**Kick-off: two-pole fuse disconnector for 22 x 58 fuses**

Panel builders need to isolate 690 V feeders and change their fuses safely in a crowded switchboard. We make electrical fittings and will build 50,000 a year.

**Electrical**
- 690 V AC, 50 Hz, 100 A a pole, 50 kA prospective fault. The fuse breaks the fault; the unit is never opened under load.
- Takes IEC 60269-2 fuses, 22.2 mm diameter by 58 mm, up to 9.5 W each. Our own loss: 5 W at most for both poles.
- 8 mm clearance and 11 mm creepage between poles and to the rail; 8 mm of air across the open breaks.
- IP20, also while open and empty.

**Use**
- Both poles open together and show a visible break. Fuses change without tools.
- Closing on two fuses takes no more than 80 N by hand.
- A blown fuse shows from the front without opening.
- Takes a 1 mm sealing wire when shut.

**Fit**
- IEC 60715 hat rail, 35 x 7.5. A screwdriver frees each fastening with 20 N or less.
- DIN 43880 boards: 70 mm wide, front passing a cover opening 46 mm high, shoulders within 44 mm of the rail seat.
- At most 130 mm high. At most 80 mm ahead of the seat when shut, 110 mm when open.
- Copper wires to 50 mm2 (10.0 mm round gauge), from above and below, tightened from the front at 2.5 N m.

**Business**
- 400 g at most without fuses. Factory cost under 14 euros.
- Our toolroom accepts no more than two slides in a mould. Assembly is by hand, with no setting or adjusting of individual units.

**Design reasoning**

**A 58 mm fuse behind a 46 mm opening**

The cover opening decides the layout. A drawer that brings the fuse out upright fails at once, because 58 mm does not pass through 46. The fuse has to tilt out, top first. A hinge at the top would point the pocket downward and drop the fuse, so I hinge low: the pivot is 38.5 ahead of the rail seat and 44 above the bottom of the body.

Shut, the fuse leans forward 10 degrees. It swings 58 degrees, and the pocket then points 22 degrees above level, so a loaded fuse stays in. With only 50 degrees the fuse's upper edge would run into the visor over the mouth as it slides out. At 58 it passes about 2 mm below it.

The handle's tip is 57.2 from the pivot, so it can never reach further than 38.5 + 57.2 = 95.7 from the seat. Shut, it stands at 69.4. A longer handle would ease the push, but its top already fills the cover opening.

During the swing the fuse's far corner describes a radius of √(29.1² + 36.5²) = 46.7. A curved track at 47.6 keeps the fuse down on its foot.

**Two clips that face opposite ways**

The pivot lies between the caps, so on closing the upper cap moves back and the lower one forward. The upper clip's jaws therefore point forward and the lower clip's point back. Pulling the handle drags the fuse out of both, which gives two breaks in series.

Copper alone would relax when warm, and a spring alloy costs more and conducts worse. I split the work: 2 mm silvered copper carries the current, and a 2 mm stainless wire spring round the jaws gives 35 N of an estimated 45 N a jaw. The wire sees 35 x 18.4 / 0.785 = 820 MPa. A slit 1.6 wide through the clip's base lets each jaw follow the spring. Beside the slit the tail keeps 14.4 x 2 = 28.8 mm2, or 3.5 A/mm2. The narrower tongue in the terminal runs at 100 / 23.2 = 4.3 A/mm2 over a short length. Copper 4 mm thick would run cooler but add about 70 g, taking the unit past 400 g.

The lower clip's tail folds back under the jaws before it turns down to its terminal. The body is 112 high, or 115 over the collars round the wire entries.

**Clamping 50 mm2 without loading plastic**

A wrapped steel cage draws the wire against the copper tongue while an M6 screw pushes on the tongue's other side. The force closes within the metal, so no plastic creeps. A machined brass block would also do it, but at 200,000 terminals a year the stamped cage suits the cost aim better. At 2.5 N m a low-friction thread gives 2.5 / (0.14 x 0.006) = 3 kN. I estimate 480 MPa in the cage's doubled top, above the yield of the plain S355 specified, so the cage would bend. Before release it needs a stronger steel or a thicker top. A C45 steel pad keeps the turning tip off the copper.

The cage opens 12 by 10.3 and the entry is 10.2 by 11.9, so the 10.0 gauge passes. The screw head is live. An inner wall with a 7 mm hole holds the 10 mm head 4.9 below the rim. A test finger with a 4 mm tip radius sinks 2.1 into that hole, which leaves 2.8.

**Two equal poles, each split down the middle**

One 70 mm housing would need its own large moulds. Two identical 35 mm poles share one set and every metal part, which serves the cost aim. Three moulded clips join them, and a 3 x 14 pin in blind seats links the handles.

I split each pole across its width. Clips, cages and carrier are then laid in from the side, and the seam runs through screw holes and wire entries, which need no slides. The shells are PBT-GF30 V0, which takes up little water and so keeps its guide clearances. Walls are mostly 1.6, the sides 2.4, with 0.5 degree draft. Recessed sides leave a 1.6 mm chimney between neighbours, open above and below.

Tubular rivets close the shells. Each crosses the seam inside a spigot that reaches 10 into a socket, so creepage to it is about 1 + 10 + 1 = 12.

The carrier is PA6-GF30 V0, with a moulded detent leaf. Passing the tooth bends a leaf end 1.35 over a length of 15, a strain of 1.5 x 1.2 x 1.35 / 15² = 1.1%; its life has to be tested. One end of the leaf holds the carrier shut, the other holds it open, both on the same tooth. This saves a separate spring. Pocket and window take the two slides that the toolroom allows.

**Showing a blown fuse**

A striker would tie the user to special fuses. A neon lamp works with any. Two spring strips touch the caps, with the lamp and a 1 megohm resistor between them. A sound fuse shorts them; a blown one leaves (690 - 70) V / 1 megohm = 0.62 mA, or 0.38 W in a 1 W resistor. The branch rides in the carrier, so opening kills it. A polycarbonate insert carries the strips on opposite faces of an insulating blade.

**Holding the rail**

A fixed hook takes the upper lip. A sliding PA6 latch with a 45 degree ramp snaps behind the lower one. It moves 2.5, and its coil spring is specified at 3.5 N fitted and 7 N drawn. A notch in the lower corner gives the screwdriver its way in.

**Bought parts and assembly**

Lamp, resistor, rivets and link pin are bought. The order is:

1. Stake the strips on the insert and solder lamp and resistor; snap window and insert into the carrier.
2. Push a backup spring over each clip and grease the jaws. Assemble cage, pad and screw, and slide them on the tail.
3. Put latch and spring into the right shell, then lay in both contacts and the carrier.
4. Laser-mark the left shell, close with it and set four rivets.
5. Push the joining clips into one pole, fit the pin and press on the second pole.

No step sets or adjusts anything.

**Check against the brief**

- Width 70 of 70, height 115 of 130: met.
- Cover opening: met for a cover up to 4 mm thick on the shoulders. Nose and shut handle together span 45.4 of 46; the open handle hangs in front of the cover, 48.1 ahead of the seat at its nearest.
- Shoulders: met, 43.4 of 44 at the low ribs.
- Depth: met, 69.4 of 80 shut and 95.7 of 110 open.
- Mass: met, about 340 of 400 g.
- Wire gauge: met, with 0.2 to spare at the entry. Clamping at 2.5 N m: missed by the estimate for the cage; to be tested once its steel or section is changed.
- Fuse size: met, with a pocket of 22.6 at its foot.
- Own loss: about 3 W estimated, to be tested with 9.5 W fuses.
- 50 kA fault: to be tested.
- Clearance and creepage: to be tested. I estimate 10.8 and 8.5 of air at the two open breaks.
- IP20: screw heads worked out above; the open, empty mouth is to be tested.
- Closing force: about 55 N estimated with greased jaws, to be tested. Dry jaws would need about 125 N and miss the 80 N, so the grease is part of the design.
- Rail release: 7 N plus friction a latch, to be tested.
- Linked poles, fuse change without tools: met.
- Visible break: not shown. The tilted fuse fills most of the mouth, so the view past it to the empty jaws has to be worked out.
- Blown-fuse lamp: to be tested.
- Sealing wire: met, 1.5 holes in line with a groove in the handle.
- Two slides a mould, no adjustment: met.
- 14 euros: not costed; part prices and assembly times are needed before release.

I accept some weak spots. Riveted shells cannot be repaired, and each pole's rail latch is released separately.

Two more stay open. The contact force depends on forming: a jaw 0.1 too wide keeps only the spring's 35 N, so the heating test must include such jaws and settle their tolerance. There is no arc chute, so the handle needs a warning against opening under load, which the model lacks.

Two hazards I do not accept:

- With the cage raised, the entry is open behind it, so the screw must be backed off before a wire goes in. A wire pushed in behind the cage stays loose while the screw feels tight, and can overheat or come out live. The left shell is therefore to be laser-marked on its flat front, beside each screw: "Unscrew fully first. Tug wire before use." The shells leave their mould sideways, so moulded letters there would need a slide. The mark isn't in the model yet, and a fitter can still overlook it, so before release the cage needs a skirt that closes the entry behind it. The skirt has to fold or slide, as the upper cage has only about 3 of room behind it for a travel of 10.
- The model has no lock, so someone could close the feeder on a person who is working on it. Before release the open handle must take a padlock: missed. The smaller open break has only 0.5 over the 8 it needs, so the shackle must hold the handle almost at the end of its swing. Where it can pass through carrier and shell to do that, clear of the lamp and with the live clips still out of a finger's reach, has to be worked out.

design.py (build123d, millimetres) builds the pieces and their assembly, and ends with product, the parts list, where each made piece names the folder of its shop programs. Its other words: bodies: what moves as one, the first standing still; joins: how the copies of a body hold; joints: a tree, each at 0 in the pose drawn; stops: copies that meet at the end of a range; couples: gears, screws, belts and cables; followers: pushed along until they touch; springs: their two ends; order: each copy with the way it comes from, and how far; show: about six seconds of the product at work; stands: false if it is held, hung or bolted down; mounted: what a wall, door or bench holds; limbs: a latch, tab or flap that bends as part of its piece; yearly: how many are made in a year; spec: the ratings, loads, sizes and flows of such a product; tools: tool points with their payload. Part 1 of 2:

FILE: design.py
from functools import cache
from math import asin, cos, degrees, radians, sin, tan

from build123d import *


# Housing. Side sizes are (d, z): d ahead of the rail seat, z above the bottom face; x runs from the pole's middle.
HALF, HEIGHT, FRONT, BACK = 17.5, 112, 43, -5.5
WALL, SIDE_WALL, RIB, DRAFT = 1.6, 2.4, 1.5, 0.5
INSIDE, IN_BACK_WALL, SLOPE = HALF - SIDE_WALL, BACK + 1.1, tan(radians(DRAFT))
PIVOT, PIVOT_D = (38.5, 44), 5.2
GUSSET = [(0.5, 0), (3.5, 0), (3.5, 4.5), (11.3, 4.5), (11.3, 5.4), (9.6, 7.6), (3, 7.6), (0.5, 3.5)]  # from the pivot
NOSE_LOW, NOSE_HIGH = 47.5, 92.5  # DIN 43880 nose, 45 high
ROOF_R, SILL_END, MOUTH, VISOR, VISOR_ROOT, VISOR_END = 50, 50, 13.7, 14.1, 56, (62.2, 87)
CHEEK = [(51.2, NOSE_LOW), (52.6, 47.9), (53.7, 48.8), (57, 53.6), (59.7, 58.8), (57.8, 71), (53.2, 81)]
GUIDE_R, GUIDE_ARC = 47.6, (85, 118)
BACK_TOP = 96  # the back slopes from here, so that the unit tilts onto a rail that lies on a plate
RAIL_LOW, RAIL_HIGH, RAIL_SLOT, HOOK = 52.7, 88, 1.2, 85.3  # foot for the IEC 60715 hat rail 35 x 7.5
LEG_X, LEG_HIGH, SEAM_STEP, LAP = 6.5, 17.5, 19.5, 1
NOTCH = [(-8, -3), (46, -3), (46, LEG_HIGH), (9.5, LEG_HIGH), (-8, 23.7)]
CHIMNEY, CHIMNEY_DEPTH, SCOOP_DEPTH, LEG_SCOOP_DEPTH = (10, 37), 0.8, 1.8, 0.3
SCOOP = [(9.9, -1), (37.1, -1), (35.2, 5), (31.7, 8), (15.3, 8), (11.8, 5)]
VENT_W, END_VENTS, NOSE_VENTS = 1.7, [24.8 + 3.4 * k for k in range(4)], [49, 52.4]
SIDE_VENT_W, SIDE_VENT_FOOT, SIDE_VENTS = 2.2, 44.5, [(27.6, 13), (23.6, 18), (19.6, 23)]  # d and length
FRONT_RIB_Z, FRONT_RIB_PITCH, FRONT_RIB_END, SEAL_POCKET = 31.7, 4.5, -12.2, (58.5, 56.3)
SEAL_HOLE, SEAL_D = (57, 56.8), 1.5  # in line with the groove of the shut apron
RIVETS, LEG_RIVET = [(38.7, 95), (5.7, 93.5), (38.7, 23)], (-2, 4.7)
RIVET_D, RIVET_HOLE, RIVET_HEAD, RIVET_SEAT, BOSS_R, SLEEVE_R, SLEEVE_L = 2.5, 2.9, 4, -15.8, 3.5, 2.45, 10
LONG_GRIP, SHORT_GRIP = 30.2, 20.2  # for stock lengths of 32 and 22
JOINERS = [((29, 95), 0), ((29, 20.8), 0), ((3.7, 55.5), 90)]
JOINER_SLOT, JOINER_HALF, JOINER_FLANGE, JOINER_BARB, JOINER_ARM = (8, 3), 8.5, 10, 0.6, 0.8

# Terminals: x and z of the screw, and the way to the wire entry.
LOWER_X = -3
TERMINALS = {"upper": (0, 104, 1), "lower": (LOWER_X, 8, -1)}
ENTRY_W, ENTRY_BACK, ENTRY_FRONT, FUNNEL, COLLAR = 10.2, 3.6, 15.5, 1.3, 1.5
COLLAR_PLAN = [(0, 0.2), (7.9, 0.1), (7.9, -18.8), (2.5, -20.6), (0, -20.7)]
ACCESS_D, ACCESS_RING, RING_DEPTH, GROOVE_PITCH = 7, 10, 0.6, 3.2
SCREW_D, SCREW_PITCH, SCREW_L, SCREW_BLANK, RUN_OUT = 6, 1, 16, 5.35, 1.3  # M6
HEAD_D, HEAD_H, HEAD_R, CROSS_DEPTH, SLOT_W, SLOT_DEPTH = 10, 3.6, 1, 2.6, 1, 1.4
CROSS_CORE = [(1.4, HEAD_H), (1.4, HEAD_H - CROSS_DEPTH), (0, HEAD_H - CROSS_DEPTH - 0.5)]  # centres the point of the driver
CAGE_T, CAGE_R, CAGE_L, CAGE_X, CAGE_TRAVEL = 2, 2, 12, 7, 10  # for 50 mm2 (IEC 60947-1 gauge B9) and 3 kN from the screw
INNER_LAP, OUTER_LAP = 15.5, 17.55  # the inner lap's end bears under the outer one's root
CAGE_PATH = [(-4.3, INNER_LAP), (CAGE_X, INNER_LAP), (CAGE_X, -CAGE_T / 2), (-CAGE_X, -CAGE_T / 2), (-CAGE_X, OUTER_LAP), (6, OUTER_LAP)]
CAGE_ROOM, CAGE_GUIDES, PARTITION_END = CAGE_X + CAGE_T / 2 + 0.2, (9, 15, 21), 23
PAD_T, PAD_R, PAD_W, PAD_EYE = 1, 1.5, 8.8, 6.3
PAD_PATH = [(5.5, PAD_T / 2), (-7.1, PAD_T / 2), (-7.1, SCREW_L + 0.4), (5.5, SCREW_L + 0.4)]

# Carrier. Side sizes are (v, u) from the pivot: u along the fuse, v toward the handle's face.
SHUT, SWING = 10, 58  # lean of the fuse when shut; swing to open
FUSE_L, FUSE_V, FUSE_FOOT, BORE_D, RING_R = 58, -18, -21.5, 22.6, 13.4  # pocket for an IEC 60269-2 fuse 22 x 58
FOOT_T, RING_LOW, RING_HIGH, LIP_EDGE, LIP_TOP, TAB_TOP, SPINE, GROOVE_HALF = 1.2, -4.5, 18.3, -24.4, 30, 33.5, 6, 2.5
BOX_HALF, BOX_BACK, BOX_FRONT, BOX_TOP = 10, -6.2, 12.3, 41.2
COVER_W, COVER_L, COVER_V, COVER_T, LAMP_ROOM = 13.2, 18.2, 4.3, 1.5, 12.6
HANDLE_HALF, WING_END, TRAY_HALF, TRAY_RIM, TRAY_FLOOR, HANDLE_RIBS = 17.3, 20.3, 15, 39.5, 33.2, (-11.9, -5.7, 5.7, 11.9)
HANDLE = [(22.3, 53.8), (21, 37.7), (19.6, 38), (18.9, 31.7), (20.4, 31.4), (18.1, 16.4), (14.4, 7.5), (12.8, 5.6),
          (9, 5.6), (13, 14), (13, 30), (7.4, TRAY_RIM), (10.5, 47.9)]
APRON_GROOVE, LINK, LINK_D, LINK_L = (18, 15.7), (16, 36.3), 3, 14
SILL_SWEEP, NECK = 13, -3.4
HEEL = [(NECK, 4.2), (NECK, 5.2), (-0.25, SILL_SWEEP)]  # lies on the sill when open
WINDOW, WINDOW_SIZE, WINDOW_T, WINDOW_HOLE, WINDOW_LEG = Pos(0, -18.4, 27.3), (13, 5.2), 1.9, (10.4, 2.6), 5.95
LEAF_V, LEAF_L, LEAF_T, LEAF_HALF, LEAF_ROOT = -33.6, 16, 1.2, 4, 1  # detent leaf: one end holds shut, the other open
TOOTH_R, TOOTH_AT, LEAF_SWEEP = 36.6, 180 - SHUT - SWING / 2, 38.2
TOOTH = [(0, 0), (2.6, 1.2), (2.6, 2.3), (RIB / 2, 2.3), (RIB / 2, 11.8)]  # flanks of 25 degrees

# Indicator, in the carrier's sizes.
BLADE_BACK, BLADE_FRONT, BLADE_END, BLADE_HALF, BARB_U, BARB_W = -4.5, -3.1, 11.2, 5.5, 32, 2.6
STRIP_T, STRIP_R, STRIP_W, PEG_D = 0.2, 1.2, 3.6, 1.4
PEGS = {"upper": (BLADE_BACK, 36.7, -1), "lower": (BLADE_FRONT, 13.3, 1)}  # v, u and way: the strips lie on opposite faces
UPPER_V, LOWER_V = BLADE_BACK - STRIP_T / 2, BLADE_FRONT + STRIP_T / 2
STRIPS = {"upper": [(0.5, 39.2), (UPPER_V, 39.2), (UPPER_V, 35.3), (-8.55, 25), (-7.35, 23.2)],  # each crown presses its cap with 1 N or more
          "lower": [(0.8, 15.8), (LOWER_V, 15.8), (LOWER_V, 10.9), (UPPER_V, 8.5), (UPPER_V, -5), (-8.6, -13), (-7.4, -15.2)]}
LAMP_AT, LAMP_D, LAMP_L, LEAD_D, LEAD_OFF = (2.3, WINDOW.position.Z), 4, 10, 0.5, 0.9
RESISTOR_D, RESISTOR_L, SPLICE = 3.3, 9, (10.9, 24.85)

# Fuse clips, for caps of 22.2; the jaws get contact grease at assembly. Jaw sizes are (x, h) from the inside of the base.
CLIP_T, CLIP_R, CLIP_W, JAW_X, JAW_L, JAW_LEAN, FLARE, FLARE_L = 2, 2, 8.5, 12.15, 18.4, 0.5, 35, 3.2
LUG_FOOT, LUG_TOP, LUG_W, JAW_PEG_X = 4, 7, 2, 11.8
CLIP_BASES = {"upper": (-32.4, 31.5, 0), "lower": (-2.9, -17.5, 180)}  # v, u and turn on the shut carrier: each faces its cap's way in
GUARD = (4, 26, -11.5, -10)  # rib above the lower jaws, in their sizes
TAIL_W, TONGUE_W, TONGUE_L, TAIL_FRONT, GRIP_RIB = 16, 11.6, 12.3, 16.7, (6.5, 2.5, 0.8)  # for 100 A up to the wire
TAIL_BEND, TAIL_KNEE, TAIL_SKEW = 7, {"upper": 9.7, "lower": 12.2}, (3.2, 10.5)
SLIT_W, SLIT_END = 1.6, 5.5  # the slit ends this far past the tail's first bend
WIRE_D, WIRE_R, WIRE_LEG, WIRE_GROOVE = 2, 4.1, 18.4, 0.4

# Rail latch.
LATCH_X, LATCH_W, LATCH_BACK, LATCH_TRAVEL, LATCH_PLAY = 6.7, 8, -3.5, 2.5, 0.15
LATCH = [(LATCH_BACK, 16.2), (1.6, 15), (2.2, 17.3), (0, 18), (0, 20), (-RAIL_SLOT, 20.4),
         (-RAIL_SLOT, RAIL_LOW + 2), (-1.6, RAIL_LOW + 2), (LATCH_BACK, RAIL_LOW + 0.1)]  # nose with a 45 degree ramp
COIL_D, COIL_WIRE, COIL_L, COIL_AT, COIL_SEAT, COIL_BAY, BAY_END = 3.6, 0.45, 10, -2.15, 34, 5.4, 33.7

SIDE = Plane((0, 0, 0), x_dir=(0, -1, 0), z_dir=(-1, 0, 0))
ACROSS, AHEAD, UP = Vector(1, 0, 0), Vector(0, -1, 0), Vector(0, 0, 1)
CUT, KEEP, STANDING = Mode.SUBTRACT, Mode.INTERSECT, (Align.CENTER, Align.CENTER, Align.MIN)


def polar(radius, angle, centre=PIVOT):
    return centre[0] + radius * cos(radians(angle)), centre[1] + radius * sin(radians(angle))


def pair(start, end, middle=0):
    return [(middle + start, middle + end), (middle - start, middle - end)]


def mirrored(points):
    return points + [(-x, y) for x, y in reversed(points) if x]


def field(x0, x1, y0, y1, mode=Mode.ADD):
    """A rectangle by its edges."""
    with Locations(((x0 + x1) / 2, (y0 + y1) / 2)):
        Rectangle(abs(x1 - x0), abs(y1 - y0), mode=mode)


def shape(points, mode=Mode.ADD):
    """A polygon through the points, whichever way round they run."""
    area = sum(a[0] * b[1] - a[1] * b[0] for a, b in zip(points, points[1:] + points[:1]))
    Polygon(*(points if area > 0 else points[::-1]), align=None, mode=mode)


def band(corners, thickness, radius):
    """The section of a bent strip, from the corners of its middle line."""
    with BuildLine() as middle:
        FilletPolyline(*corners, radius=radius + thickness / 2)
    trace(middle.line, thickness)


def drafted(spans, mode=Mode.ADD, along=ACROSS):
    """Extrudes the last sketch over each span (start, end), narrowing by the mould's draft."""
    faces, solids = extrude(amount=1, dir=along, mode=Mode.PRIVATE).faces().group_by(Axis((0, 0, 0), along))[0], []
    for start, end in spans:
        for face in faces:
            prism = Solid.extrude(face.translate(along * start), along * (end - start))
            walls = [f for f in prism.faces() if abs(f.normal_at().dot(along)) < 0.5]
            solids.append(prism.draft(walls, Plane(along * start, z_dir=along * (end - start)), DRAFT))
    add(Part() + solids, mode=mode)


# Middle (d, z) of each clip's base, and the way its jaws point.
CLIP_SEATS = {which: (polar(u, 90 - SHUT, polar(v, -SHUT)), turn - SHUT) for which, (v, u, turn) in CLIP_BASES.items()}
HEAD_STOP = TAIL_FRONT + PAD_T + SCREW_L + HEAD_H + 0.2  # the live head lies 5 under the rim of its hole (IP20)
TOP_SCOOP = [(d, HEIGHT - z) for d, z in SCOOP]


def pole_outline():
    roof = [polar(ROOF_R, a) for a in (66.2, 70, degrees(asin((NOSE_HIGH - PIVOT[1]) / ROOF_R)))]
    with BuildSketch() as outline:
        with BuildLine():
            Polyline(roof[2], (FRONT, NOSE_HIGH), (FRONT, HEIGHT), (-2.7, HEIGHT), (BACK, BACK_TOP),
                     (BACK, HOOK), (-2.6, HOOK), (-RAIL_SLOT, HOOK + 1), (-RAIL_SLOT, RAIL_HIGH), (0, RAIL_HIGH),
                     (0, RAIL_LOW), (BACK + 0.6, RAIL_LOW), (BACK, RAIL_LOW - 0.7),
                     (BACK, 2.5), (-2.2, 0), (FRONT, 0), (FRONT, NOSE_LOW), CHEEK[0])
            for k in (0, 2, 4):
                ThreePointArc(*CHEEK[k:k + 3])
            Line(CHEEK[-1], roof[0])
            ThreePointArc(*roof)
        make_face()
    return outline.sketch


def vents(places, x_side, x_end):
    """Slots with round ends that run out to a side of the pole, seen from above."""
    half = VENT_W / 2 + abs(x_side - x_end) * SLOPE
    with BuildSketch() as slots:
        for d in places:
            shape([(x_side, -d - half), (x_end, -d - VENT_W / 2), (x_end, -d + VENT_W / 2), (x_side, -d + half)])
        fillet([v for v in slots.vertices() if abs(v.X - x_end) < 0.01], VENT_W / 2 - 0.1)
    return slots.sketch


def grooves(x, z):
    """Three grooves from the ring round a screw to the pole's right side."""
    with BuildPart() as three:
        with BuildSketch(SIDE), Locations((FRONT, z)), GridLocations(0, GROOVE_PITCH, 1, 3):
            shape([(-0.8, -0.9), (0.5, -1.4), (0.5, 1.4), (-0.8, 0.9)])
        drafted([(HALF, x + 2)])
        with Locations(Plane((x, -FRONT, z), x_dir=UP, z_dir=AHEAD)):
            Cone(ACCESS_RING / 2 + 1.4, ACCESS_RING / 2 + 0.5, 2, mode=CUT)
    return three.part


@cache
def pole_body():
    """The outer form of one pole."""
    with BuildPart() as body:
        with BuildSketch(SIDE) as side:
            add(pole_outline())
            fillet([v for v in side.vertices() if abs(v.X - FRONT) < 0.01], 0.5)
        drafted(pair(0, HALF))
        with BuildSketch(SIDE):  # visor over the mouth
            with Locations(PIVOT):
                Circle(ROOF_R)
                Circle(ROOF_R - WALL - 0.1, mode=CUT)
            field(VISOR_ROOT, *VISOR_END, NOSE_HIGH, KEEP)
        drafted(pair(0, VISOR))
        with BuildSketch(SIDE):  # corner notch, the way to the latch
            shape(NOTCH)
        drafted([(HALF, LEG_X)], CUT)
        with BuildSketch(SIDE):  # chimney between neighbours
            field(*CHIMNEY, -1, HEIGHT + 1)
            with Locations(RIVETS[0], RIVETS[2], PIVOT):
                Circle(BOSS_R + 0.8, mode=CUT)
            with Locations(Location(*JOINERS[2])):  # seat for the rear joining clip's flange
                RectangleRounded(JOINER_FLANGE + 0.6, JOINER_SLOT[1] + 1, 0.5)
        drafted(pair(HALF, HALF - CHIMNEY_DEPTH), CUT)
        with BuildSketch(SIDE):  # scoops at its ends; the leg's is shallow, to leave a wall beside the cage
            shape(SCOOP)
        drafted([(-HALF, SCOOP_DEPTH - HALF), (LEG_X, LEG_X - LEG_SCOOP_DEPTH)], CUT)
        with BuildSketch(SIDE):
            shape(TOP_SCOOP)
        drafted(pair(HALF, HALF - SCOOP_DEPTH), CUT)
        for places, right, grip in ((RIVETS, HALF, LONG_GRIP), ([LEG_RIVET], LEG_X, SHORT_GRIP)):
            with BuildSketch(SIDE), Locations(*places):  # rivet seats
                Circle(RIVET_HEAD / 2 + 0.2)
            drafted([(-HALF, RIVET_SEAT), (right, RIVET_SEAT + grip)], CUT)
        with BuildSketch(SIDE), Locations(SEAL_POCKET):  # blind pockets in the cheeks
            SlotOverall(6, 2, rotation=-15)
        drafted(pair(HALF, HALF - 1.1), CUT)
        for places, z, left, right in ((END_VENTS, -2, -7, 1.2), (END_VENTS, HEIGHT - 3, -7, 7), (NOSE_VENTS, NOSE_HIGH - 4, -5, 5)):
            with BuildSketch(Plane.XY.offset(z)):  # vents in bottom, top and nose
                add([vents(places, -HALF - 1, left), vents(places, HALF + 1, right)])
            extrude(amount=5, mode=CUT)
        with BuildSketch(SIDE), Locations((FRONT - 2.6, FRONT_RIB_Z)), GridLocations(0, FRONT_RIB_PITCH, 1, 4):  # low ribs under the nose
            Circle(3)
        drafted([(-LAP, FRONT_RIB_END)])
        for x, z, way in TERMINALS.values():
            with BuildSketch(Plane((x, 0, HEIGHT * (way > 0) - 0.3 * way))):  # collar round the wire entry
                shape(mirrored(COLLAR_PLAN))
            extrude(amount=way * (COLLAR + 0.3), taper=18)
            add(grooves(x, z), mode=CUT)
    return body.part


def pole_room():
    with BuildPart() as room:
        with BuildSketch(SIDE):
            add(pole_outline())
            offset(amount=-WALL)
            field(BACK, 0, RAIL_LOW, RAIL_HIGH + WALL, CUT)  # the hook stays solid
        drafted(pair(0, INSIDE))
        with BuildSketch(SIDE):  # the leg's side wall guides the lower cage
            shape(NOTCH)
            offset(amount=WALL)
        drafted([(HALF, LOWER_X + CAGE_ROOM)], CUT)
        with BuildSketch(SIDE):  # the side walls step in behind the scoops
            shape(SCOOP)
            shape(TOP_SCOOP)
            offset(amount=WALL, kind=Kind.INTERSECTION)
        drafted(pair(HALF, HALF - SCOOP_DEPTH - WALL), CUT)
    return room.part


def pole_mouth():
    """The opening for the carrier."""
    with BuildPart() as mouth:
        with BuildSketch(SIDE):
            with Locations(PIVOT):
                Circle(ROOF_R - WALL)
            field(SILL_END, 64, NOSE_LOW - 1, NOSE_HIGH - 2, KEEP)
        drafted(pair(0, MOUTH))
    return mouth.part


def pole_ribs():
    """What stands on the side walls inside a pole"""
    seats, edge = [Location(*seat) for seat in CLIP_SEATS.values()], CLIP_W / 2 + 0.1
    with BuildPart() as ribs:
        with BuildSketch(SIDE):
            with Locations(PIVOT):  # guide that keeps the fuse down on its foot
                Circle(GUIDE_R + RIB)
                Circle(GUIDE_R - 0.3, mode=CUT)
            shape([PIVOT, *[polar(60, angle) for angle in GUIDE_ARC]], KEEP)
            with Locations(*seats):  # forks under the clips, for the backup springs
                field(-5.6, -CLIP_T, -2.7, 2.7)
                field(-CLIP_T - WIRE_D - 0.15, 0, -WIRE_D / 2 - 0.15, WIRE_D / 2 + 0.15, CUT)
            with Locations(Location(polar(TOOTH_R, TOOTH_AT), TOOTH_AT - 90)):  # detent tooth
                shape(mirrored(TOOTH))
        drafted(pair(INSIDE, 0))
        with BuildSketch(SIDE), Locations(seats[0]):  # the upper fork's stem stops short of the seam, for creepage to the rail
            field(-11.2, -4.8, -RIB / 2, RIB / 2)
        drafted(pair(INSIDE, 4))
        with BuildSketch(SIDE):  # rivet bosses, each merged with a wall
            with Locations(*[Location(*boss) for boss in zip(RIVETS, (0, 90, 0))]):
                Circle(BOSS_R)
                field(0, BOSS_R + 0.2, -3.2, 3.2)
        drafted(pair(INSIDE, 0))
        with BuildSketch(SIDE), Locations(RIVETS[2]):  # and with the roof of the corner notch
            field(-2, BOSS_R, -4.2, -2)
        drafted([(INSIDE, LEG_X)])
        with BuildSketch(SIDE), Locations(LEG_RIVET):
            Circle(BOSS_R)
            shape([(-3, 3.2), (0, 3.2), (3.2, 0), (3.2, -3.7), (-1.2, -3.7), (-3, -2)])
        drafted([(LOWER_X + CAGE_ROOM, LOWER_X), (-INSIDE, LOWER_X)])
        for x, z, way in TERMINALS.values():
            with BuildSketch(SIDE):
                with Locations((0, z)):  # wire stop with a slot for the tail, and the cage's back stop
                    field(IN_BACK_WALL, TAIL_FRONT - CLIP_T - 0.1, -6.2 * way, -7.8 * way)
                    field(TAIL_FRONT + 0.1, PARTITION_END, -7.7 * way, -9.2 * way)
                    field(IN_BACK_WALL, ENTRY_BACK - CAGE_T, -1.2 * way, -2.7 * way)
                    field(HEAD_STOP, HEAD_STOP + RIB, -6 * way, 6.8 * way)  # inner wall that keeps the screw back from the front
            drafted([(-INSIDE, x), (INSIDE if way > 0 else x + CAGE_ROOM, x)])
            with BuildSketch(SIDE), Locations(*[(d, z) for d in CAGE_GUIDES]):  # cage guides
                field(-RIB / 2, RIB / 2, -7.95 * way, 6.8 * way)
            drafted(pair(INSIDE, CAGE_ROOM) if way > 0 else [(-INSIDE, x - CAGE_ROOM)])
        with BuildSketch(SIDE):
            with Locations(*seats):  # pegs on both edges of each jaw; the first stands before its lug
                field(LUG_TOP + 0.1, LUG_TOP + 3, -edge, -edge - LUG_W)
                field(12, 15, edge, edge + LUG_W)
            with Locations(seats[1]):  # finger guard
                field(*GUARD)
        drafted(pair(INSIDE, JAW_PEG_X))
        with BuildSketch(SIDE), Locations(PIVOT):  # bearings, with gussets that carry the sill beside the heel
            Circle(PIVOT_D / 2 + RIB)
            shape(GUSSET)
        drafted(pair(INSIDE, BOX_HALF + 0.2))
    return ribs.part


@cache
def pole_housing():
    """Both shells as one, before the seam parts them."""
    with BuildPart() as housing:
        add(pole_body())
        add(pole_room(), mode=CUT)
        add(pole_mouth(), mode=CUT)
        add(pole_ribs() & pole_body())
        for radius, zone in ((GUIDE_R, (14, SILL_END, 84, NOSE_HIGH)), (LEAF_SWEEP, (0, 3, RAIL_LOW - 3, RAIL_LOW + 3))):
            with BuildSketch(SIDE):  # one smooth track for the fuse's end under nose and guide, and room for the detent leaf
                with Locations(PIVOT):
                    Circle(radius)
                field(*zone, KEEP)
            drafted(pair(0, BOX_HALF), CUT)
        with BuildSketch(SIDE), Locations(*[Location(*seat) for seat in CLIP_SEATS.values()]):  # room for the backup springs
            field(-1.5, WIRE_LEG - 2, -1.4, 1.4)
        drafted(pair(INSIDE - 1, INSIDE + WIRE_GROOVE), CUT)
        for x, z, way in TERMINALS.values():
            with BuildSketch(SIDE):  # wire entry
                field(ENTRY_BACK, ENTRY_FRONT, z + 6 * way, z + 10 * way)
            drafted(pair(0, ENTRY_W / 2, x), CUT)
            with BuildSketch(Plane((x, -(ENTRY_BACK + ENTRY_FRONT) / 2, HEIGHT * (way > 0) + COLLAR * way))):  # its funnel
                Rectangle(ENTRY_W + 2 * FUNNEL, ENTRY_FRONT - ENTRY_BACK + 2 * FUNNEL)
            extrude(amount=-way * 2, taper=40, mode=CUT)
            with Locations(Plane((x, -FRONT, z), x_dir=UP, z_dir=AHEAD)):  # access to the screw, smaller than its head
                Hole(ACCESS_D / 2, FRONT - HEAD_STOP + 0.5)
                Cone(ACCESS_RING / 2 - 0.3, ACCESS_RING / 2 + 0.3, 2 * RING_DEPTH, mode=CUT)
        with BuildSketch(SIDE):  # holes for trunnions and rivets
            with Locations(PIVOT):
                Circle((PIVOT_D + 0.25) / 2)
            with Locations(*RIVETS, LEG_RIVET):
                Circle(RIVET_HOLE / 2)
        drafted(pair(0, HALF), CUT)
        with BuildSketch(SIDE):  # side vents, slots for the joining clips and hole for a sealing wire
            for d, length in SIDE_VENTS:
                with Locations((d, SIDE_VENT_FOOT + length / 2)):
                    SlotOverall(length, SIDE_VENT_W, rotation=90)
            with Locations(*[Location(*joiner) for joiner in JOINERS]):
                RectangleRounded(*JOINER_SLOT, 0.5)
            with Locations(SEAL_HOLE):
                Circle(SEAL_D / 2)
        extrude(amount=HALF, both=True, mode=CUT)
    return housing.part


def left_of_seam(play=0):
    """All that lies left of the seam. A lip of the right shell laps the left one, except at screws, collars, rail seat and visor."""
    with BuildPart() as left:
        for (x, z, way), zone in zip(TERMINALS.values(), ((SEAM_STEP, 140), (-30, SEAM_STEP))):
            with BuildSketch(SIDE.offset(-x)):
                field(-30, 90, *zone)
            extrude(amount=50)
            with BuildSketch(SIDE.offset(-x)):
                field(-30, 90, *zone)
                add(offset(pole_outline(), -WALL / 2 - play, mode=Mode.PRIVATE), mode=CUT)
                field(FRONT - 3, FRONT + 1, z + (6 - play) * way, z - 6 + play if way > 0 else SEAM_STEP, CUT)
                field(BACK - 1, 21 - play, z + play * way, z + 12 * way, CUT)
                field(BACK - 1, 2, RAIL_LOW - 3 + play, RAIL_HIGH + 3 - play, CUT)
                field(VISOR_ROOT + play, 70, 80, NOSE_HIGH, CUT)
            extrude(amount=LAP, mode=CUT)
    return left.part


def latch_slot():
    """Where the latch leaves the right shell."""
    with BuildPart() as slot:
        with BuildSketch(SIDE.offset(-LEG_X)):
            field(LATCH_BACK - LATCH_PLAY, LATCH_PLAY - RAIL_SLOT, -30, 25)
        extrude(amount=-LATCH_W - 0.4)
    return slot.part


def rivet_sleeves(play=0):
    """Spigots of the right shell in sockets of the left: they pilot the shells and give each rivet 12 of creepage"""
    with BuildPart() as sleeves:
        for places, seam in ((RIVETS, 0), ([LEG_RIVET], LOWER_X)):
            with BuildSketch(SIDE), Locations(*places):
                Circle(SLEEVE_R + play)
                if not play:
                    Circle(RIVET_HOLE / 2, mode=CUT)
            drafted([(seam, seam - SLEEVE_L - 2 * play)])
        if not play:
            chamfer([sleeve.faces().sort_by(Axis.X)[0].outer_wire().edge() for sleeve in sleeves.solids()], 0.3)
    return sleeves.part


def make_left_shell():
    tongue_top = COIL_SEAT + COIL_L - LATCH_TRAVEL
    with BuildPart() as shell:
        add(pole_housing())
        add(left_of_seam(0.1), mode=KEEP)
        add(rivet_sleeves(0.08), mode=CUT)
        with BuildSketch(SIDE):  # tongue that stops the latch both ways and keeps its spring in
            field(IN_BACK_WALL, -1.6, BAY_END - 0.4, tongue_top + 0.4)
        drafted([(-INSIDE, 0)])
        with BuildSketch(SIDE):
            field(LATCH_BACK, -1.9, BAY_END - 0.05, tongue_top + 0.05)
        drafted([(0, LATCH_X + 1.4)])
        with BuildSketch(SIDE):  # side guide of the latch's nose
            field(LATCH_BACK, -RAIL_SLOT, RAIL_LOW - WALL, RAIL_LOW)
        drafted([(0, LEG_X)])
    return shell.part


def make_right_shell():
    with BuildPart() as shell:
        add(pole_housing())
        add(left_of_seam(), mode=CUT)
        add(rivet_sleeves())
        with BuildSketch(SIDE):  # latch guide, with a bay and ledge for the spring
            field(IN_BACK_WALL, 1.3, COIL_SEAT - WALL, COIL_SEAT + COIL_L + 1)
            field(LATCH_BACK - LATCH_PLAY, LATCH_PLAY - RAIL_SLOT, 0, HEIGHT, CUT)
        drafted([(INSIDE, LEG_X)])
        with BuildSketch(SIDE):
            field(COIL_AT - 2.05, COIL_AT + 2.05, COIL_SEAT - 0.1, COIL_SEAT + COIL_L + 2)
        drafted([(0, LATCH_X + COIL_BAY + 0.2)], CUT)
        with BuildSketch(SIDE):  # slit for the latch's nose
            field(LATCH_BACK - 0.25, 0.25 - RAIL_SLOT, RAIL_LOW - 3, RAIL_LOW + 1)
        drafted([(0, LATCH_X + LATCH_W + 0.2)], CUT)
        add(latch_slot(), mode=CUT)
    return shell.part


def fuse_pocket():
    """Foot, spines, ring, guide lip and lamp box of the carrier, still solid."""
    foot = FUSE_FOOT - FOOT_T
    with BuildPart() as pocket:
        with Locations((0, -FUSE_V, foot - 1)):
            Cylinder(RING_R, FUSE_L, align=STANDING)
        with BuildSketch(SIDE):  # the lip stands above the ring; the foot's corner swings clear of the rail seat
            shape([(-33, foot + 4.9), (-29.9, foot), (-7, foot), (-7, RING_HIGH), (LIP_EDGE, RING_HIGH), (LIP_EDGE, TAB_TOP), (-33, TAB_TOP)])
        drafted(pair(0, HALF), KEEP)
        with BuildSketch(SIDE):  # front spine, hub, heel and lamp box
            shape([(-10, foot), (-6, foot), (NECK, foot + 0.45), (NECK, -4), (1.5, -1.5), (0.9, 2.2), *HEEL, (BOX_FRONT, 16), (BOX_FRONT, BOX_TOP),
                   (BOX_BACK, BOX_TOP), (BOX_BACK, RING_HIGH), (-10, RING_HIGH)])
        drafted(pair(0, BOX_HALF))
        with BuildSketch(Plane.XZ):  # the lower cap stays bare for its jaws
            shape([(SPINE, foot - 1), (HALF, foot - 1), (HALF, RING_LOW + 0.2), (SPINE, RING_LOW)])
            mirror(about=Plane.YZ)
        extrude(amount=-40, mode=CUT)
        with BuildSketch(Plane.XZ.offset(FUSE_V)):  # shoulders of the lip
            shape([(SPINE - 1, TAB_TOP + 0.5), (SPINE, TAB_TOP - 1), (SPINE, LIP_TOP + 0.3), (9, LIP_TOP), (11, LIP_TOP - 2), (11, TAB_TOP + 0.5)])
            mirror(about=Plane.YZ)
        extrude(amount=-20, mode=CUT)
        with BuildSketch(SIDE):  # lip and ring swing between the upper jaws
            shape([(-21.2, RING_HIGH + 1), (-29, 12), (-29, TAB_TOP), (-21.2, TAB_TOP)])
        drafted(pair(HALF, BOX_HALF), CUT)
    return pocket.part


def handle_tray():
    """The hollow in the back of the handle, crossed by the link pin's tube."""
    with BuildPart() as tray:
        with BuildSketch(SIDE):
            shape([(0, TRAY_RIM), (9.4, TRAY_RIM), (13.3, TRAY_FLOOR + 0.6), (13.5, LINK[1]), (18, 37), (18.1, TRAY_RIM),
                   (19.5, TRAY_RIM + 0.3), (20.5, 60), (0, 60)])
            with Locations(LINK):
                Circle(LINK_D / 2 + 1.1, mode=CUT)
        extrude(amount=HALF, both=True)
        with BuildSketch():
            Rectangle(2 * TRAY_HALF, 60)
        drafted([(60, 30)], KEEP, UP)
    return tray.part


def tray_webs(places, thickness, profile):
    with BuildPart() as webs:
        with BuildSketch(), Locations(*[(x, -15) for x in places]):
            Rectangle(thickness, 16)
        drafted([(TRAY_FLOOR - 0.2, 51)], along=UP)
        with BuildSketch(SIDE):
            shape(profile)
        extrude(amount=HALF, both=True, mode=KEEP)
    return webs.part


def carrier_hollows():
    """Room for the lamp, fuse pocket and groove for the strips: all open toward the fuse's top."""
    ledge = BOX_TOP - COVER_T
    with BuildPart() as hollows:
        with BuildSketch(), Locations((0, -COVER_V)):
            RectangleRounded(COVER_W + 0.2, COVER_L + 0.2, 1.1)
        drafted([(BOX_TOP, BLADE_END - 1)], along=UP)
        with BuildSketch(SIDE):  # floor of the lamp room
            shape([(-6, BLADE_END - 0.2), (-2.8, BLADE_END - 0.2), (-1.4, 14.6), (4, 14.6), (LAMP_ROOM - 0.05, 23),
                   (LAMP_ROOM + 0.15, ledge), (15, ledge), (15, BOX_TOP), (-6, BOX_TOP)])
        extrude(amount=HALF, both=True, mode=KEEP)
        with BuildSketch(Plane.XY.offset(BOX_TOP)), Locations((COVER_W / 2, 1.2 - COVER_V)):  # notch to prise the cover out
            Rectangle(2.8, 2.2)
        extrude(amount=-2.5)
        with Locations((0, -FUSE_V, FUSE_FOOT)):
            Cone(BORE_D / 2, BORE_D / 2 + 65 * SLOPE, 65, align=STANDING)
            Box(2 * GROOVE_HALF, 14, 2 * WALL)  # slot in the foot
        with BuildSketch():
            field(-GROOVE_HALF, GROOVE_HALF, 4, 9)
        drafted([(BOX_TOP, FUSE_FOOT)], along=UP)
        with BuildSketch(SIDE):  # the lower strip passes under the blade
            shape([(-5, 7), (-2.6, 10.6), (-2.2, 13), (-5, 13)])
        extrude(amount=STRIP_W / 2 + 0.3, both=True)
    return hollows.part


def window_hollow():
    with BuildPart() as hollow:
        with BuildSketch(Plane.XZ):
            SlotOverall(WINDOW_SIZE[0] + 0.2, WINDOW_SIZE[1] + 0.2)
        drafted([(3, 0)], along=AHEAD)
        with BuildSketch(Plane.XZ):
            Rectangle(*WINDOW_HOLE)
        drafted([(0, -WINDOW_LEG - 0.5)], along=AHEAD)
    return WINDOW * hollow.part


def make_carrier():
    with BuildPart() as carrier:
        with BuildSketch(SIDE) as handle:  # handle and apron
            shape(HANDLE)
            fillet(handle.vertices().sort_by(Axis.Y)[-1], 1)
            fillet(handle.vertices().sort_by_distance((*HANDLE[6], 0))[0], 8)
            Circle(SILL_SWEEP, mode=CUT)
            with Locations(APRON_GROOVE):
                SlotOverall(6, 2.4, rotation=-18, mode=CUT)
        drafted(pair(0, HANDLE_HALF))
        with BuildSketch(SIDE):  # the wings shut on the cheeks; the apron runs between them
            add(Rot(0, 0, SHUT - 0.1) * Pos(-PIVOT[0], -PIVOT[1]) * pole_outline())
            field(0, 25, 0, WING_END)
            field(5, 25, 0, 60, KEEP)
        drafted(pair(HALF, RING_R), CUT)
        add(handle_tray(), mode=CUT)
        with BuildSketch(SIDE):  # web from lamp box to apron, round the sill
            shape([(0.5, 12), (9, 7), (12.5, 9), (13.4, 14), (13.4, 31), (8, 38), (0.5, 38)])
            Circle(SILL_SWEEP, mode=CUT)
        drafted(pair(0, BOX_HALF))
        with BuildSketch(), Locations((0, 0.9 - BOX_FRONT)):  # front rim of the lamp box
            RectangleRounded(COVER_W + 2.2, 6.4, 1.8)
        drafted([(TRAY_FLOOR, BOX_TOP)], along=UP)
        add(fuse_pocket())
        add(tray_webs(HANDLE_RIBS, 1.3, [(9, 39.3), (13, TRAY_FLOOR), (18.5, TRAY_FLOOR), (18.5, 38.5), (20.5, 39), (20.5, 50),
                                         (14.2, 40.8), (12, 39.3)]))  # four ribs
        add(tray_webs((BOX_HALF - 1.2, 1.2 - BOX_HALF), 2.6, [(8.2, 39), (13.6, TRAY_FLOOR), (13.8, 37), (12.4, 45.8), (11.2, 46.5),
                                                              (10, 45.9), (8.4, BOX_TOP)]))  # two lugs that run under the visor
        with BuildSketch(SIDE), Locations((LEAF_V, 0)):  # detent leaf
            SlotCenterToCenter(2 * LEAF_L, LEAF_T, rotation=90)
            field(0, 3.5, -LEAF_ROOT, LEAF_ROOT)
        drafted(pair(0, LEAF_HALF))
        with BuildSketch(SIDE):  # trunnions, with a lead-in
            Circle(PIVOT_D / 2)
        drafted(pair(0, HANDLE_HALF))
        chamfer([carrier.edges().filter_by(GeomType.CIRCLE).sort_by_distance((x, 0, 0))[0] for x in (-HALF, HALF)], 0.5)
        with BuildSketch(SIDE) as coring:  # thick places are cored from both sides
            shape([(5.2, 13.7), (11.2, 9.8), (13.5, 14), (13.5, 18.5), (16.8, 19.6), (16, 24.2)])
            fillet(coring.vertices(), 0.8)
            with Locations((0, 0), LINK, (LINK[0], LINK[1] - 4.1)):
                Circle(1.1)
        drafted(pair(HALF, 1), CUT)
        with BuildSketch(SIDE):
            shape([(11, 24.8), (15.6, 24.8), (13.8, 29.8), (11, 29.8)])
            shape([(-7.8, -3), (-4.8, -3), (-4.8, 5.5), (-3.2, 9.5), (-6, 10.5), (-6, 16.8), (-7.8, 16.8)])
        drafted(pair(HALF, BOX_HALF - 2.2), CUT)
        with BuildSketch(SIDE):  # windows for the cover's barbs
            field(BLADE_FRONT - 0.2, BLADE_FRONT + BARB_W + 0.2, BARB_U - 2.2, BARB_U + 0.15)
        extrude(amount=BOX_HALF, both=True, mode=CUT)
        with Locations(SIDE.offset(HALF), SIDE.offset(-HALF)), Locations(LINK):  # blind seats: the link pin is captive between two handles
            Hole((LINK_D + 0.15) / 2, LINK_L / 2 + 0.2)
        add([carrier_hollows(), window_hollow()], mode=CUT)
    return carrier.part


def make_window():
    leg, tip = WINDOW_HOLE[0] / 2 - 0.1, WINDOW_LEG + 1.4
    with BuildPart() as window:
        with BuildSketch(Plane.XZ):
            SlotOverall(*WINDOW_SIZE)
        extrude(amount=WINDOW_T)
        fillet(window.faces().sort_by(Axis.Y)[0].edges(), 0.8)
        with BuildSketch():  # barbed legs
            shape([(leg - 1.1, 0), (leg, 0), (leg, WINDOW_LEG), (leg + 0.4, WINDOW_LEG), (leg - 0.2, tip), (leg - 1.1, tip)])
            mirror(about=Plane.YZ)
        extrude(amount=WINDOW_HOLE[1] / 2 - 0.15, both=True)
    return window.part


def peg_plane(which):
    v, u, way = PEGS[which]
    return Plane((0, -v, u), z_dir=AHEAD * way)


def make_indicator_cover(staked=True):
    under, leg = BOX_TOP - COVER_T, COVER_W / 2 - 0.1
    with BuildPart() as cover:
        with BuildSketch(Plane.XZ):
            field(-BOX_HALF, BOX_HALF, under - 0.1, BOX_TOP)
            with GridLocations(LAMP_D + 1.6, 0, 2, 1):  # two ribs beside the lamp
                field(-0.7, 0.7, LAMP_AT[1] - 1, under)
        drafted([(BLADE_FRONT, 14), (BLADE_FRONT, -5)], along=AHEAD)
        with BuildSketch(), Locations((0, -COVER_V)):
            RectangleRounded(COVER_W, COVER_L, 1)
        extrude(amount=BOX_TOP + 1, mode=KEEP)
        with BuildSketch(SIDE):
            field(LAMP_ROOM - 0.6, 15, 0, under + 0.05)
            field(BOX_BACK, BLADE_BACK, 0, under)
        extrude(amount=HALF, both=True, mode=CUT)
        with BuildSketch(Plane.XZ.offset(BLADE_FRONT)):  # barbed legs
            shape([(leg - 1.15, under), (leg, under), (leg, BARB_U), (leg + 0.8, BARB_U), (leg - 0.1, BARB_U - 2), (leg - 1.15, BARB_U - 2)])
            mirror(about=Plane.YZ)
        extrude(amount=BARB_W)
        with BuildSketch(Plane.XZ.offset(BLADE_BACK)):  # blade: a barrier between lower strip and upper cap
            field(-4, 4, BLADE_END, under)
            field(-BLADE_HALF, BLADE_HALF, BLADE_END, LAMP_AT[1])
            with Locations((0, STRIPS["upper"][0][1] - 0.5)):  # window for the upper strip's tab
                Rectangle(STRIP_W + 0.3, 1.8, mode=CUT)
        extrude(amount=BLADE_FRONT - BLADE_BACK)
        with Locations(*map(peg_plane, PEGS)):  # pegs, staked over the strips
            Cylinder(PEG_D / 2, STRIP_T if staked else STRIP_T + 1.5, align=STANDING)
            if staked:
                with Locations((0, 0, STRIP_T)):
                    Cylinder(PEG_D / 2 + 0.5, 0.5, align=STANDING)
    return cover.part


def indicator_strip(which):
    with BuildPart() as strip:
        with BuildSketch(SIDE):
            band(STRIPS[which], STRIP_T, STRIP_R)
        extrude(amount=STRIP_W / 2, both=True)
        with Locations(peg_plane(which).offset(STRIP_T)):
            Hole((PEG_D + 0.1) / 2, 1)
    return strip.part


def make_upper_strip():
    return indicator_strip("upper")


def make_lower_strip():
    return indicator_strip("lower")


def round_wire(corners, diameter=LEAD_D, radius=0.8, plane=SIDE):
    with BuildPart() as bent:
        with BuildLine(plane) as path:
            FilletPolyline(*corners, radius=radius)
        with BuildSketch(Plane(path.line @ 0, z_dir=path.line % 0)):
            Circle(diameter / 2)
        sweep()
    return bent.part


def make_neon_lamp():
    """Its dome looks into the window. One lead lies on the upper strip's tab, the other beside the resistor's"""
    (v, u), tab = LAMP_AT, STRIPS["upper"][0][1] - (STRIP_T + LEAD_D) / 2
    with BuildPart() as lamp:
        with Locations(Plane((0, -v, u), z_dir=AHEAD)):
            Cylinder(LAMP_D / 2, LAMP_L, align=STANDING)
        fillet(lamp.edges().sort_by(Axis.Y)[0], 1.6)
        add(round_wire([LAMP_AT, (v - 2.4, u), (v - 2.4, tab), (BLADE_FRONT + 0.6, tab)], plane=SIDE.offset(LEAD_OFF)))
        add(round_wire([LAMP_AT, (v - 1, u), (v - 1, SPLICE[1]), SPLICE], plane=SIDE.offset(-LEAD_OFF)))
    return lamp.part


def make_resistor():
    """From the lower strip's tab to the lamp"""
    low, high = (1.2, STRIPS["lower"][0][1] + (STRIP_T + LEAD_D) / 2), (SPLICE[0], SPLICE[1] - 1.3)
    plane = SIDE.offset(LEAD_D - LEAD_OFF)
    with BuildPart() as resistor:
        add(round_wire([(BLADE_FRONT + 1.4, low[1]), low, high, SPLICE, (SPLICE[0] - 3, SPLICE[1])], plane=plane))
        start, end = plane.from_local_coords(low), plane.from_local_coords(high)
        with Locations(Plane(start + (end - start) * 0.46, z_dir=end - start)):
            Cylinder(RESISTOR_D / 2, RESISTOR_L)
    return resistor.part


def jaw_path():
    root = (JAW_X, -CLIP_T / 2)
    throat = polar(JAW_L, 90 + JAW_LEAN, root)
    return mirrored([polar(FLARE_L, 90 - FLARE, throat), throat, root])


def clip_place(which):
    (d, z), angle = CLIP_SEATS[which]
    return Pos(0, -d, z) * Rot(90 - angle, 0, 0)


def terminal_place(which, d):
    """On the screw's axis, d ahead of the rail seat: z points to the front and y to the wire entry."""
    x, z, way = TERMINALS[which]
    return Pos(x, -d, z) * Rot(90, 0, 90 - 90 * way)


def tail_path(which):
    """Corners (y, z) of the tail, from the middle of the clip's base to the end of the cage."""
    place = clip_place(which).inverse() * terminal_place(which, TAIL_FRONT - CLIP_T / 2)
    knee, end = [tuple((place * Pos(0, y, 0)).position)[1:] for y in (-TAIL_KNEE[which], CAGE_L / 2)]
    return [(0, -CLIP_T / 2), (TAIL_BEND, -CLIP_T / 2), knee, end]


def clip_tail(which):
    home, x = clip_place(which).inverse(), TERMINALS[which][0]
    near, far = (TAIL_FRONT - CLIP_T / 2 + run for run in TAIL_SKEW)
    middle = [(x, 0), (x, -near), (0, -far), (0, -FRONT)]
    with BuildPart() as tail:
        with BuildSketch(Plane.YZ):
            band(tail_path(which), CLIP_T, CLIP_R)
        extrude(amount=HALF, both=True)
        with BuildSketch(home):  # from above: it runs over from the pole's middle to its terminal
            shape([(a + side * TAIL_W / 2, b) for side in (1, -1) for a, b in middle[::side]])
        extrude(amount=HEIGHT, mode=KEEP)
        with BuildSketch(home * terminal_place(which, TAIL_FRONT)):  # shoulders of the tongue that lies in the cage
            for span in pair(TONGUE_W / 2, HALF):
                field(*span, CAGE_L / 2 - TONGUE_L, CAGE_L)
        extrude(amount=2 * CLIP_T, both=True, mode=CUT)
    return tail.part


def fuse_clip(which):
    """As formed: the backup spring shuts each jaw 0.2 from here, and a cap spreads it 0.1 from here, with 45 N along a line"""
    bend, knee = (Vector(0, *corner) for corner in tail_path(which)[1:3])
    way = (knee - bend).normalized()
    with BuildPart() as clip:
        with BuildSketch(Plane.XZ):
            band(jaw_path(), CLIP_T, CLIP_R)
        extrude(amount=CLIP_W, both=True)
        with BuildSketch(Plane.YZ):
            field(-CLIP_W / 2, CLIP_W / 2, -3, 30)
            field(-CLIP_W / 2 - LUG_W, 0, LUG_FOOT, LUG_TOP)
        extrude(amount=HALF, both=True, mode=KEEP)
        add(clip_tail(which))
        with BuildSketch(Plane(bend + way * SLIT_END, x_dir=way, z_dir=ACROSS.cross(way))):  # slit that lets each jaw follow the spring
            SlotOverall(2 * TAIL_W, SLIT_W, align=(Align.MAX, Align.CENTER))
        extrude(amount=TAIL_W, both=True, mode=CUT)
        length, width, height = GRIP_RIB
        for d, mode in ((TAIL_FRONT - CLIP_T, Mode.ADD), (TAIL_FRONT, CUT)):  # embossed rib that bites the wire
            with BuildSketch(clip_place(which).inverse() * terminal_place(which, d)):
                Rectangle(length + 2 * height, width + 2 * height)
            extrude(amount=-height, taper=45, mode=mode)
    return clip.part


def make_upper_fuse_clip():
    return fuse_clip("upper")


def make_lower_fuse_clip():
    return fuse_clip("lower")


def spring_path():
    """The legs lean in further than the jaws, so that their tips press."""
    root = (JAW_X + (CLIP_T + WIRE_D) / 2 + 0.1, -CLIP_T - WIRE_D / 2 - 0.05)
    return mirrored([polar(WIRE_LEG, 90.4 + JAW_LEAN, root), root])


def make_backup_spring():
    return round_wire(spring_path(), WIRE_D, WIRE_R, Plane.XZ)


def make_cage():
    with BuildPart() as cage:
        with BuildSketch(Plane.XZ):
            band(CAGE_PATH, CAGE_T, CAGE_R)
        extrude(amount=CAGE_L / 2, both=True)
        with Locations((0, 0, OUTER_LAP)):  # M6 through both laps
            Hole(SCREW_D / 2, 2.5 * CAGE_T)
    return cage.part


def make_thrust_pad():
    with BuildPart() as pad:
        with BuildSketch(Plane.YZ):
            band(PAD_PATH, PAD_T, PAD_R)
        extrude(amount=PAD_W / 2, both=True)
        with Locations((0, 0, PAD_PATH[-1][1])):
            Hole(PAD_EYE / 2, 2)
    return pad.part


def cross_outline():
    """Cross recess: four wings, with a small point between each two. The header sinks its walls upright, not tapered"""
    return [polar(r, 90 * k + a, (0, 0)) for k in range(4) for r, a in ((1.5, -29), (3.2, -13), (3.2, 13), (1.5, 29), (2.6, 45))]


def make_terminal_screw():
    with BuildPart() as screw:
        with BuildSketch(Plane.XZ) as section:
            shape([(0, -SCREW_L), (2.3, -SCREW_L), (SCREW_D / 2, 0.7 - SCREW_L), (SCREW_D / 2, -RUN_OUT), (SCREW_BLANK / 2, -RUN_OUT),
                   (SCREW_BLANK / 2, 0), (HEAD_D / 2, 0), (HEAD_D / 2, HEAD_H), *CROSS_CORE])
            fillet(section.vertices().sort_by_distance((HEAD_D / 2, HEAD_H, 0))[0], HEAD_R)
        revolve(axis=Axis.Z)
        with BuildSketch(Plane.XY.offset(HEAD_H)):
            shape(cross_outline())
        extrude(amount=-CROSS_DEPTH, mode=CUT)
        with Locations((0, 0, HEAD_H)):
            Box(HEAD_D + 1, SLOT_W, 2 * SLOT_DEPTH, mode=CUT)
    return screw.part


def make_rail_latch():
    with BuildPart() as latch:
        with BuildSketch(SIDE) as side:
            shape(LATCH)
            fillet(side.vertices().sort_by(Axis.Y)[:3], 0.5)
        drafted([(0, -COIL_BAY), (0, LATCH_W - COIL_BAY)])
        with BuildSketch(SIDE):  # bay for the spring
            field(BACK, 0, BAY_END, COIL_SEAT + COIL_L + 0.03)
        drafted([(-COIL_BAY, 0)], CUT)
    return latch.part


def make_latch_spring():
    with BuildPart() as spring:
        with BuildSketch():
            Circle(COIL_D / 2)
            Circle(COIL_D / 2 - COIL_WIRE, mode=CUT)
        extrude(amount=COIL_L)
    return spring.part


def make_joining_clip():
    """A double anchor: its flange lies between the poles, and two arms at each end spread behind a side wall."""
    edge, end, root = JOINER_SLOT[0] / 2, JOINER_HALF, JOINER_HALF - 1.2
    barb, shoulder = edge + JOINER_BARB, edge - 0.3
    with BuildPart() as clip:
        with BuildSketch():
            shape([(root, 0), (end, 0), (end, edge - 1), (root, shoulder), (SIDE_WALL + 0.25, barb),
                   (SIDE_WALL + 0.15, barb - JOINER_ARM), (root, shoulder - JOINER_ARM)])
            mirror(about=Plane.XZ)
            mirror(about=Plane.YZ)
            Rectangle(2 * end, 3.8)  # stem
            Rectangle(3.1, 2 * edge - 0.2)  # plug in both slots
            Rectangle(2 * CHIMNEY_DEPTH - 0.05, JOINER_FLANGE)
        extrude(amount=JOINER_SLOT[1] / 2 - 0.25, both=True)
    return clip.part


def tubular_rivet(grip):
    """DIN 7340, as set."""
    with BuildPart() as rivet:
        Cylinder(RIVET_D / 2, grip, align=STANDING)
        with Locations((0, 0, -0.2), (0, 0, grip + 0.2)):
            Cylinder(RIVET_HEAD / 2, 0.4)
        Hole(RIVET_D / 2 - 0.3)
    return rivet.part


def make_long_rivet():
    return tubular_rivet(LONG_GRIP)


def make_short_rivet():
    return tubular_rivet(SHORT_GRIP)


def make_link_pin():
    with BuildPart() as pin:
        Cylinder(LINK_D / 2, LINK_L, align=STANDING)
        chamfer(pin.edges().filter_by(GeomType.CIRCLE), 0.3)
    return pin.part

POLES = [Pos(x, 0, COLLAR) for x in (-HALF, HALF)]
CARRIERS = [pole * Pos(0, -PIVOT[0], PIVOT[1]) * Rot(SHUT + SWING, 0, 0) for pole in POLES]
SEATED_FUSE = Pos(0, -PIVOT[0], PIVOT[1]) * Rot(SHUT, 0, 0) * Pos(0, -FUSE_V, FUSE_FOOT + FUSE_L / 2)
ENDS = [(pole, which) for pole in POLES for which in TERMINALS]
COIL = Pos(LATCH_X + COIL_BAY - 2, -COIL_AT, COIL_SEAT)

if __name__ == "__main__":
    left_shell, right_shell = make_left_shell(), make_right_shell()
    carrier, window, indicator_cover = make_carrier(), make_window(), make_indicator_cover()
    upper_strip, lower_strip, lamp, resistor = make_upper_strip(), make_lower_strip(), make_neon_lamp(), make_resistor()
    upper_clip, lower_clip, backup_spring = make_upper_fuse_clip(), make_lower_fuse_clip(), make_backup_spring()
    cage, thrust_pad, screw = make_cage(), make_thrust_pad(), make_terminal_screw()
    latch, latch_spring, joining_clip = make_rail_latch(), make_latch_spring(), make_joining_clip()
    long_rivet, short_rivet = make_long_rivet(), make_short_rivet()
    assembly = Compound(children=[
        *[pole * left_shell for pole in POLES],  # Left shell
        *[pole * right_shell for pole in POLES],  # Right shell
        *[place * carrier for place in CARRIERS],  # Carrier
        *[place * WINDOW * window for place in CARRIERS],  # Window
        *[place * indicator_cover for place in CARRIERS],  # Indicator cover
        *[place * upper_strip for place in CARRIERS],  # Upper strip
        *[place * lower_strip for place in CARRIERS],  # Lower strip
        *[place * lamp for place in CARRIERS],  # Neon lamp
        *[place * resistor for place in CARRIERS],  # Resistor
        CARRIERS[0] * Pos(HALF - LINK_L / 2, -LINK[0], LINK[1]) * Rot(0, 90, 0) * make_link_pin(),  # Link pin-1
        *[pole * clip_place("upper") * upper_clip for pole in POLES],  # Upper fuse clip
        *[pole * clip_place("lower") * lower_clip for pole in POLES],  # Lower fuse clip
        *[pole * clip_place(which) * backup_spring for pole, which in ENDS],  # Backup spring
        *[pole * terminal_place(which, ENTRY_BACK) * cage for pole, which in ENDS],  # Terminal cage
        *[pole * terminal_place(which, TAIL_FRONT) * thrust_pad for pole, which in ENDS],  # Thrust pad
        *[pole * terminal_place(which, TAIL_FRONT + PAD_T + SCREW_L) * Rot(0, 0, 45) * screw for pole, which in ENDS],  # Terminal screw
        *[pole * Pos(LATCH_X + COIL_BAY, 0, 0) * latch for pole in POLES],  # Rail latch
        *[pole * COIL * latch_spring for pole in POLES],  # Latch spring
        *[pole * Pos(RIVET_SEAT, -d, z) * Rot(0, 90, 0) * long_rivet for pole in POLES for d, z in RIVETS],  # Long rivet
        *[pole * Pos(RIVET_SEAT, -LEG_RIVET[0], LEG_RIVET[1]) * Rot(0, 90, 0) * short_rivet for pole in POLES],  # Short rivet
        *[Pos(0, -d, z + COLLAR) * Rot(angle, 0, 0) * joining_clip for (d, z), angle in JOINERS],  # Joining clip
    ])

ALONG_FUSE, HANDLE_FACE = CARRIERS[0].z_axis.direction, -CARRIERS[0].y_axis.direction


def made(folder, material, finish, **more):
    return {"folder": folder, "material": material, "finish": finish, **more}


def put(copies, way, travel):
    return {"put": copies, "from": list(way), "travel": travel}


bodies, joins, couples, limbs, followers, springs, pole_steps = {"housing": [], "carriers": ["Link pin-1"]}, [], [], [], [], [], []
joints = [{"name": "handle", "type": "hinge", "on": "housing", "moves": "carriers", "at": CARRIERS[0].position, "axis": ACROSS,
           "range": [-SWING, 0], "holds_by": ["detent 1", "Left shell-1"]}]
stops = [{"joint": "handle", "at": at, "between": ["Carrier-1", "Left shell-1"]} for at in (-SWING, 0)]
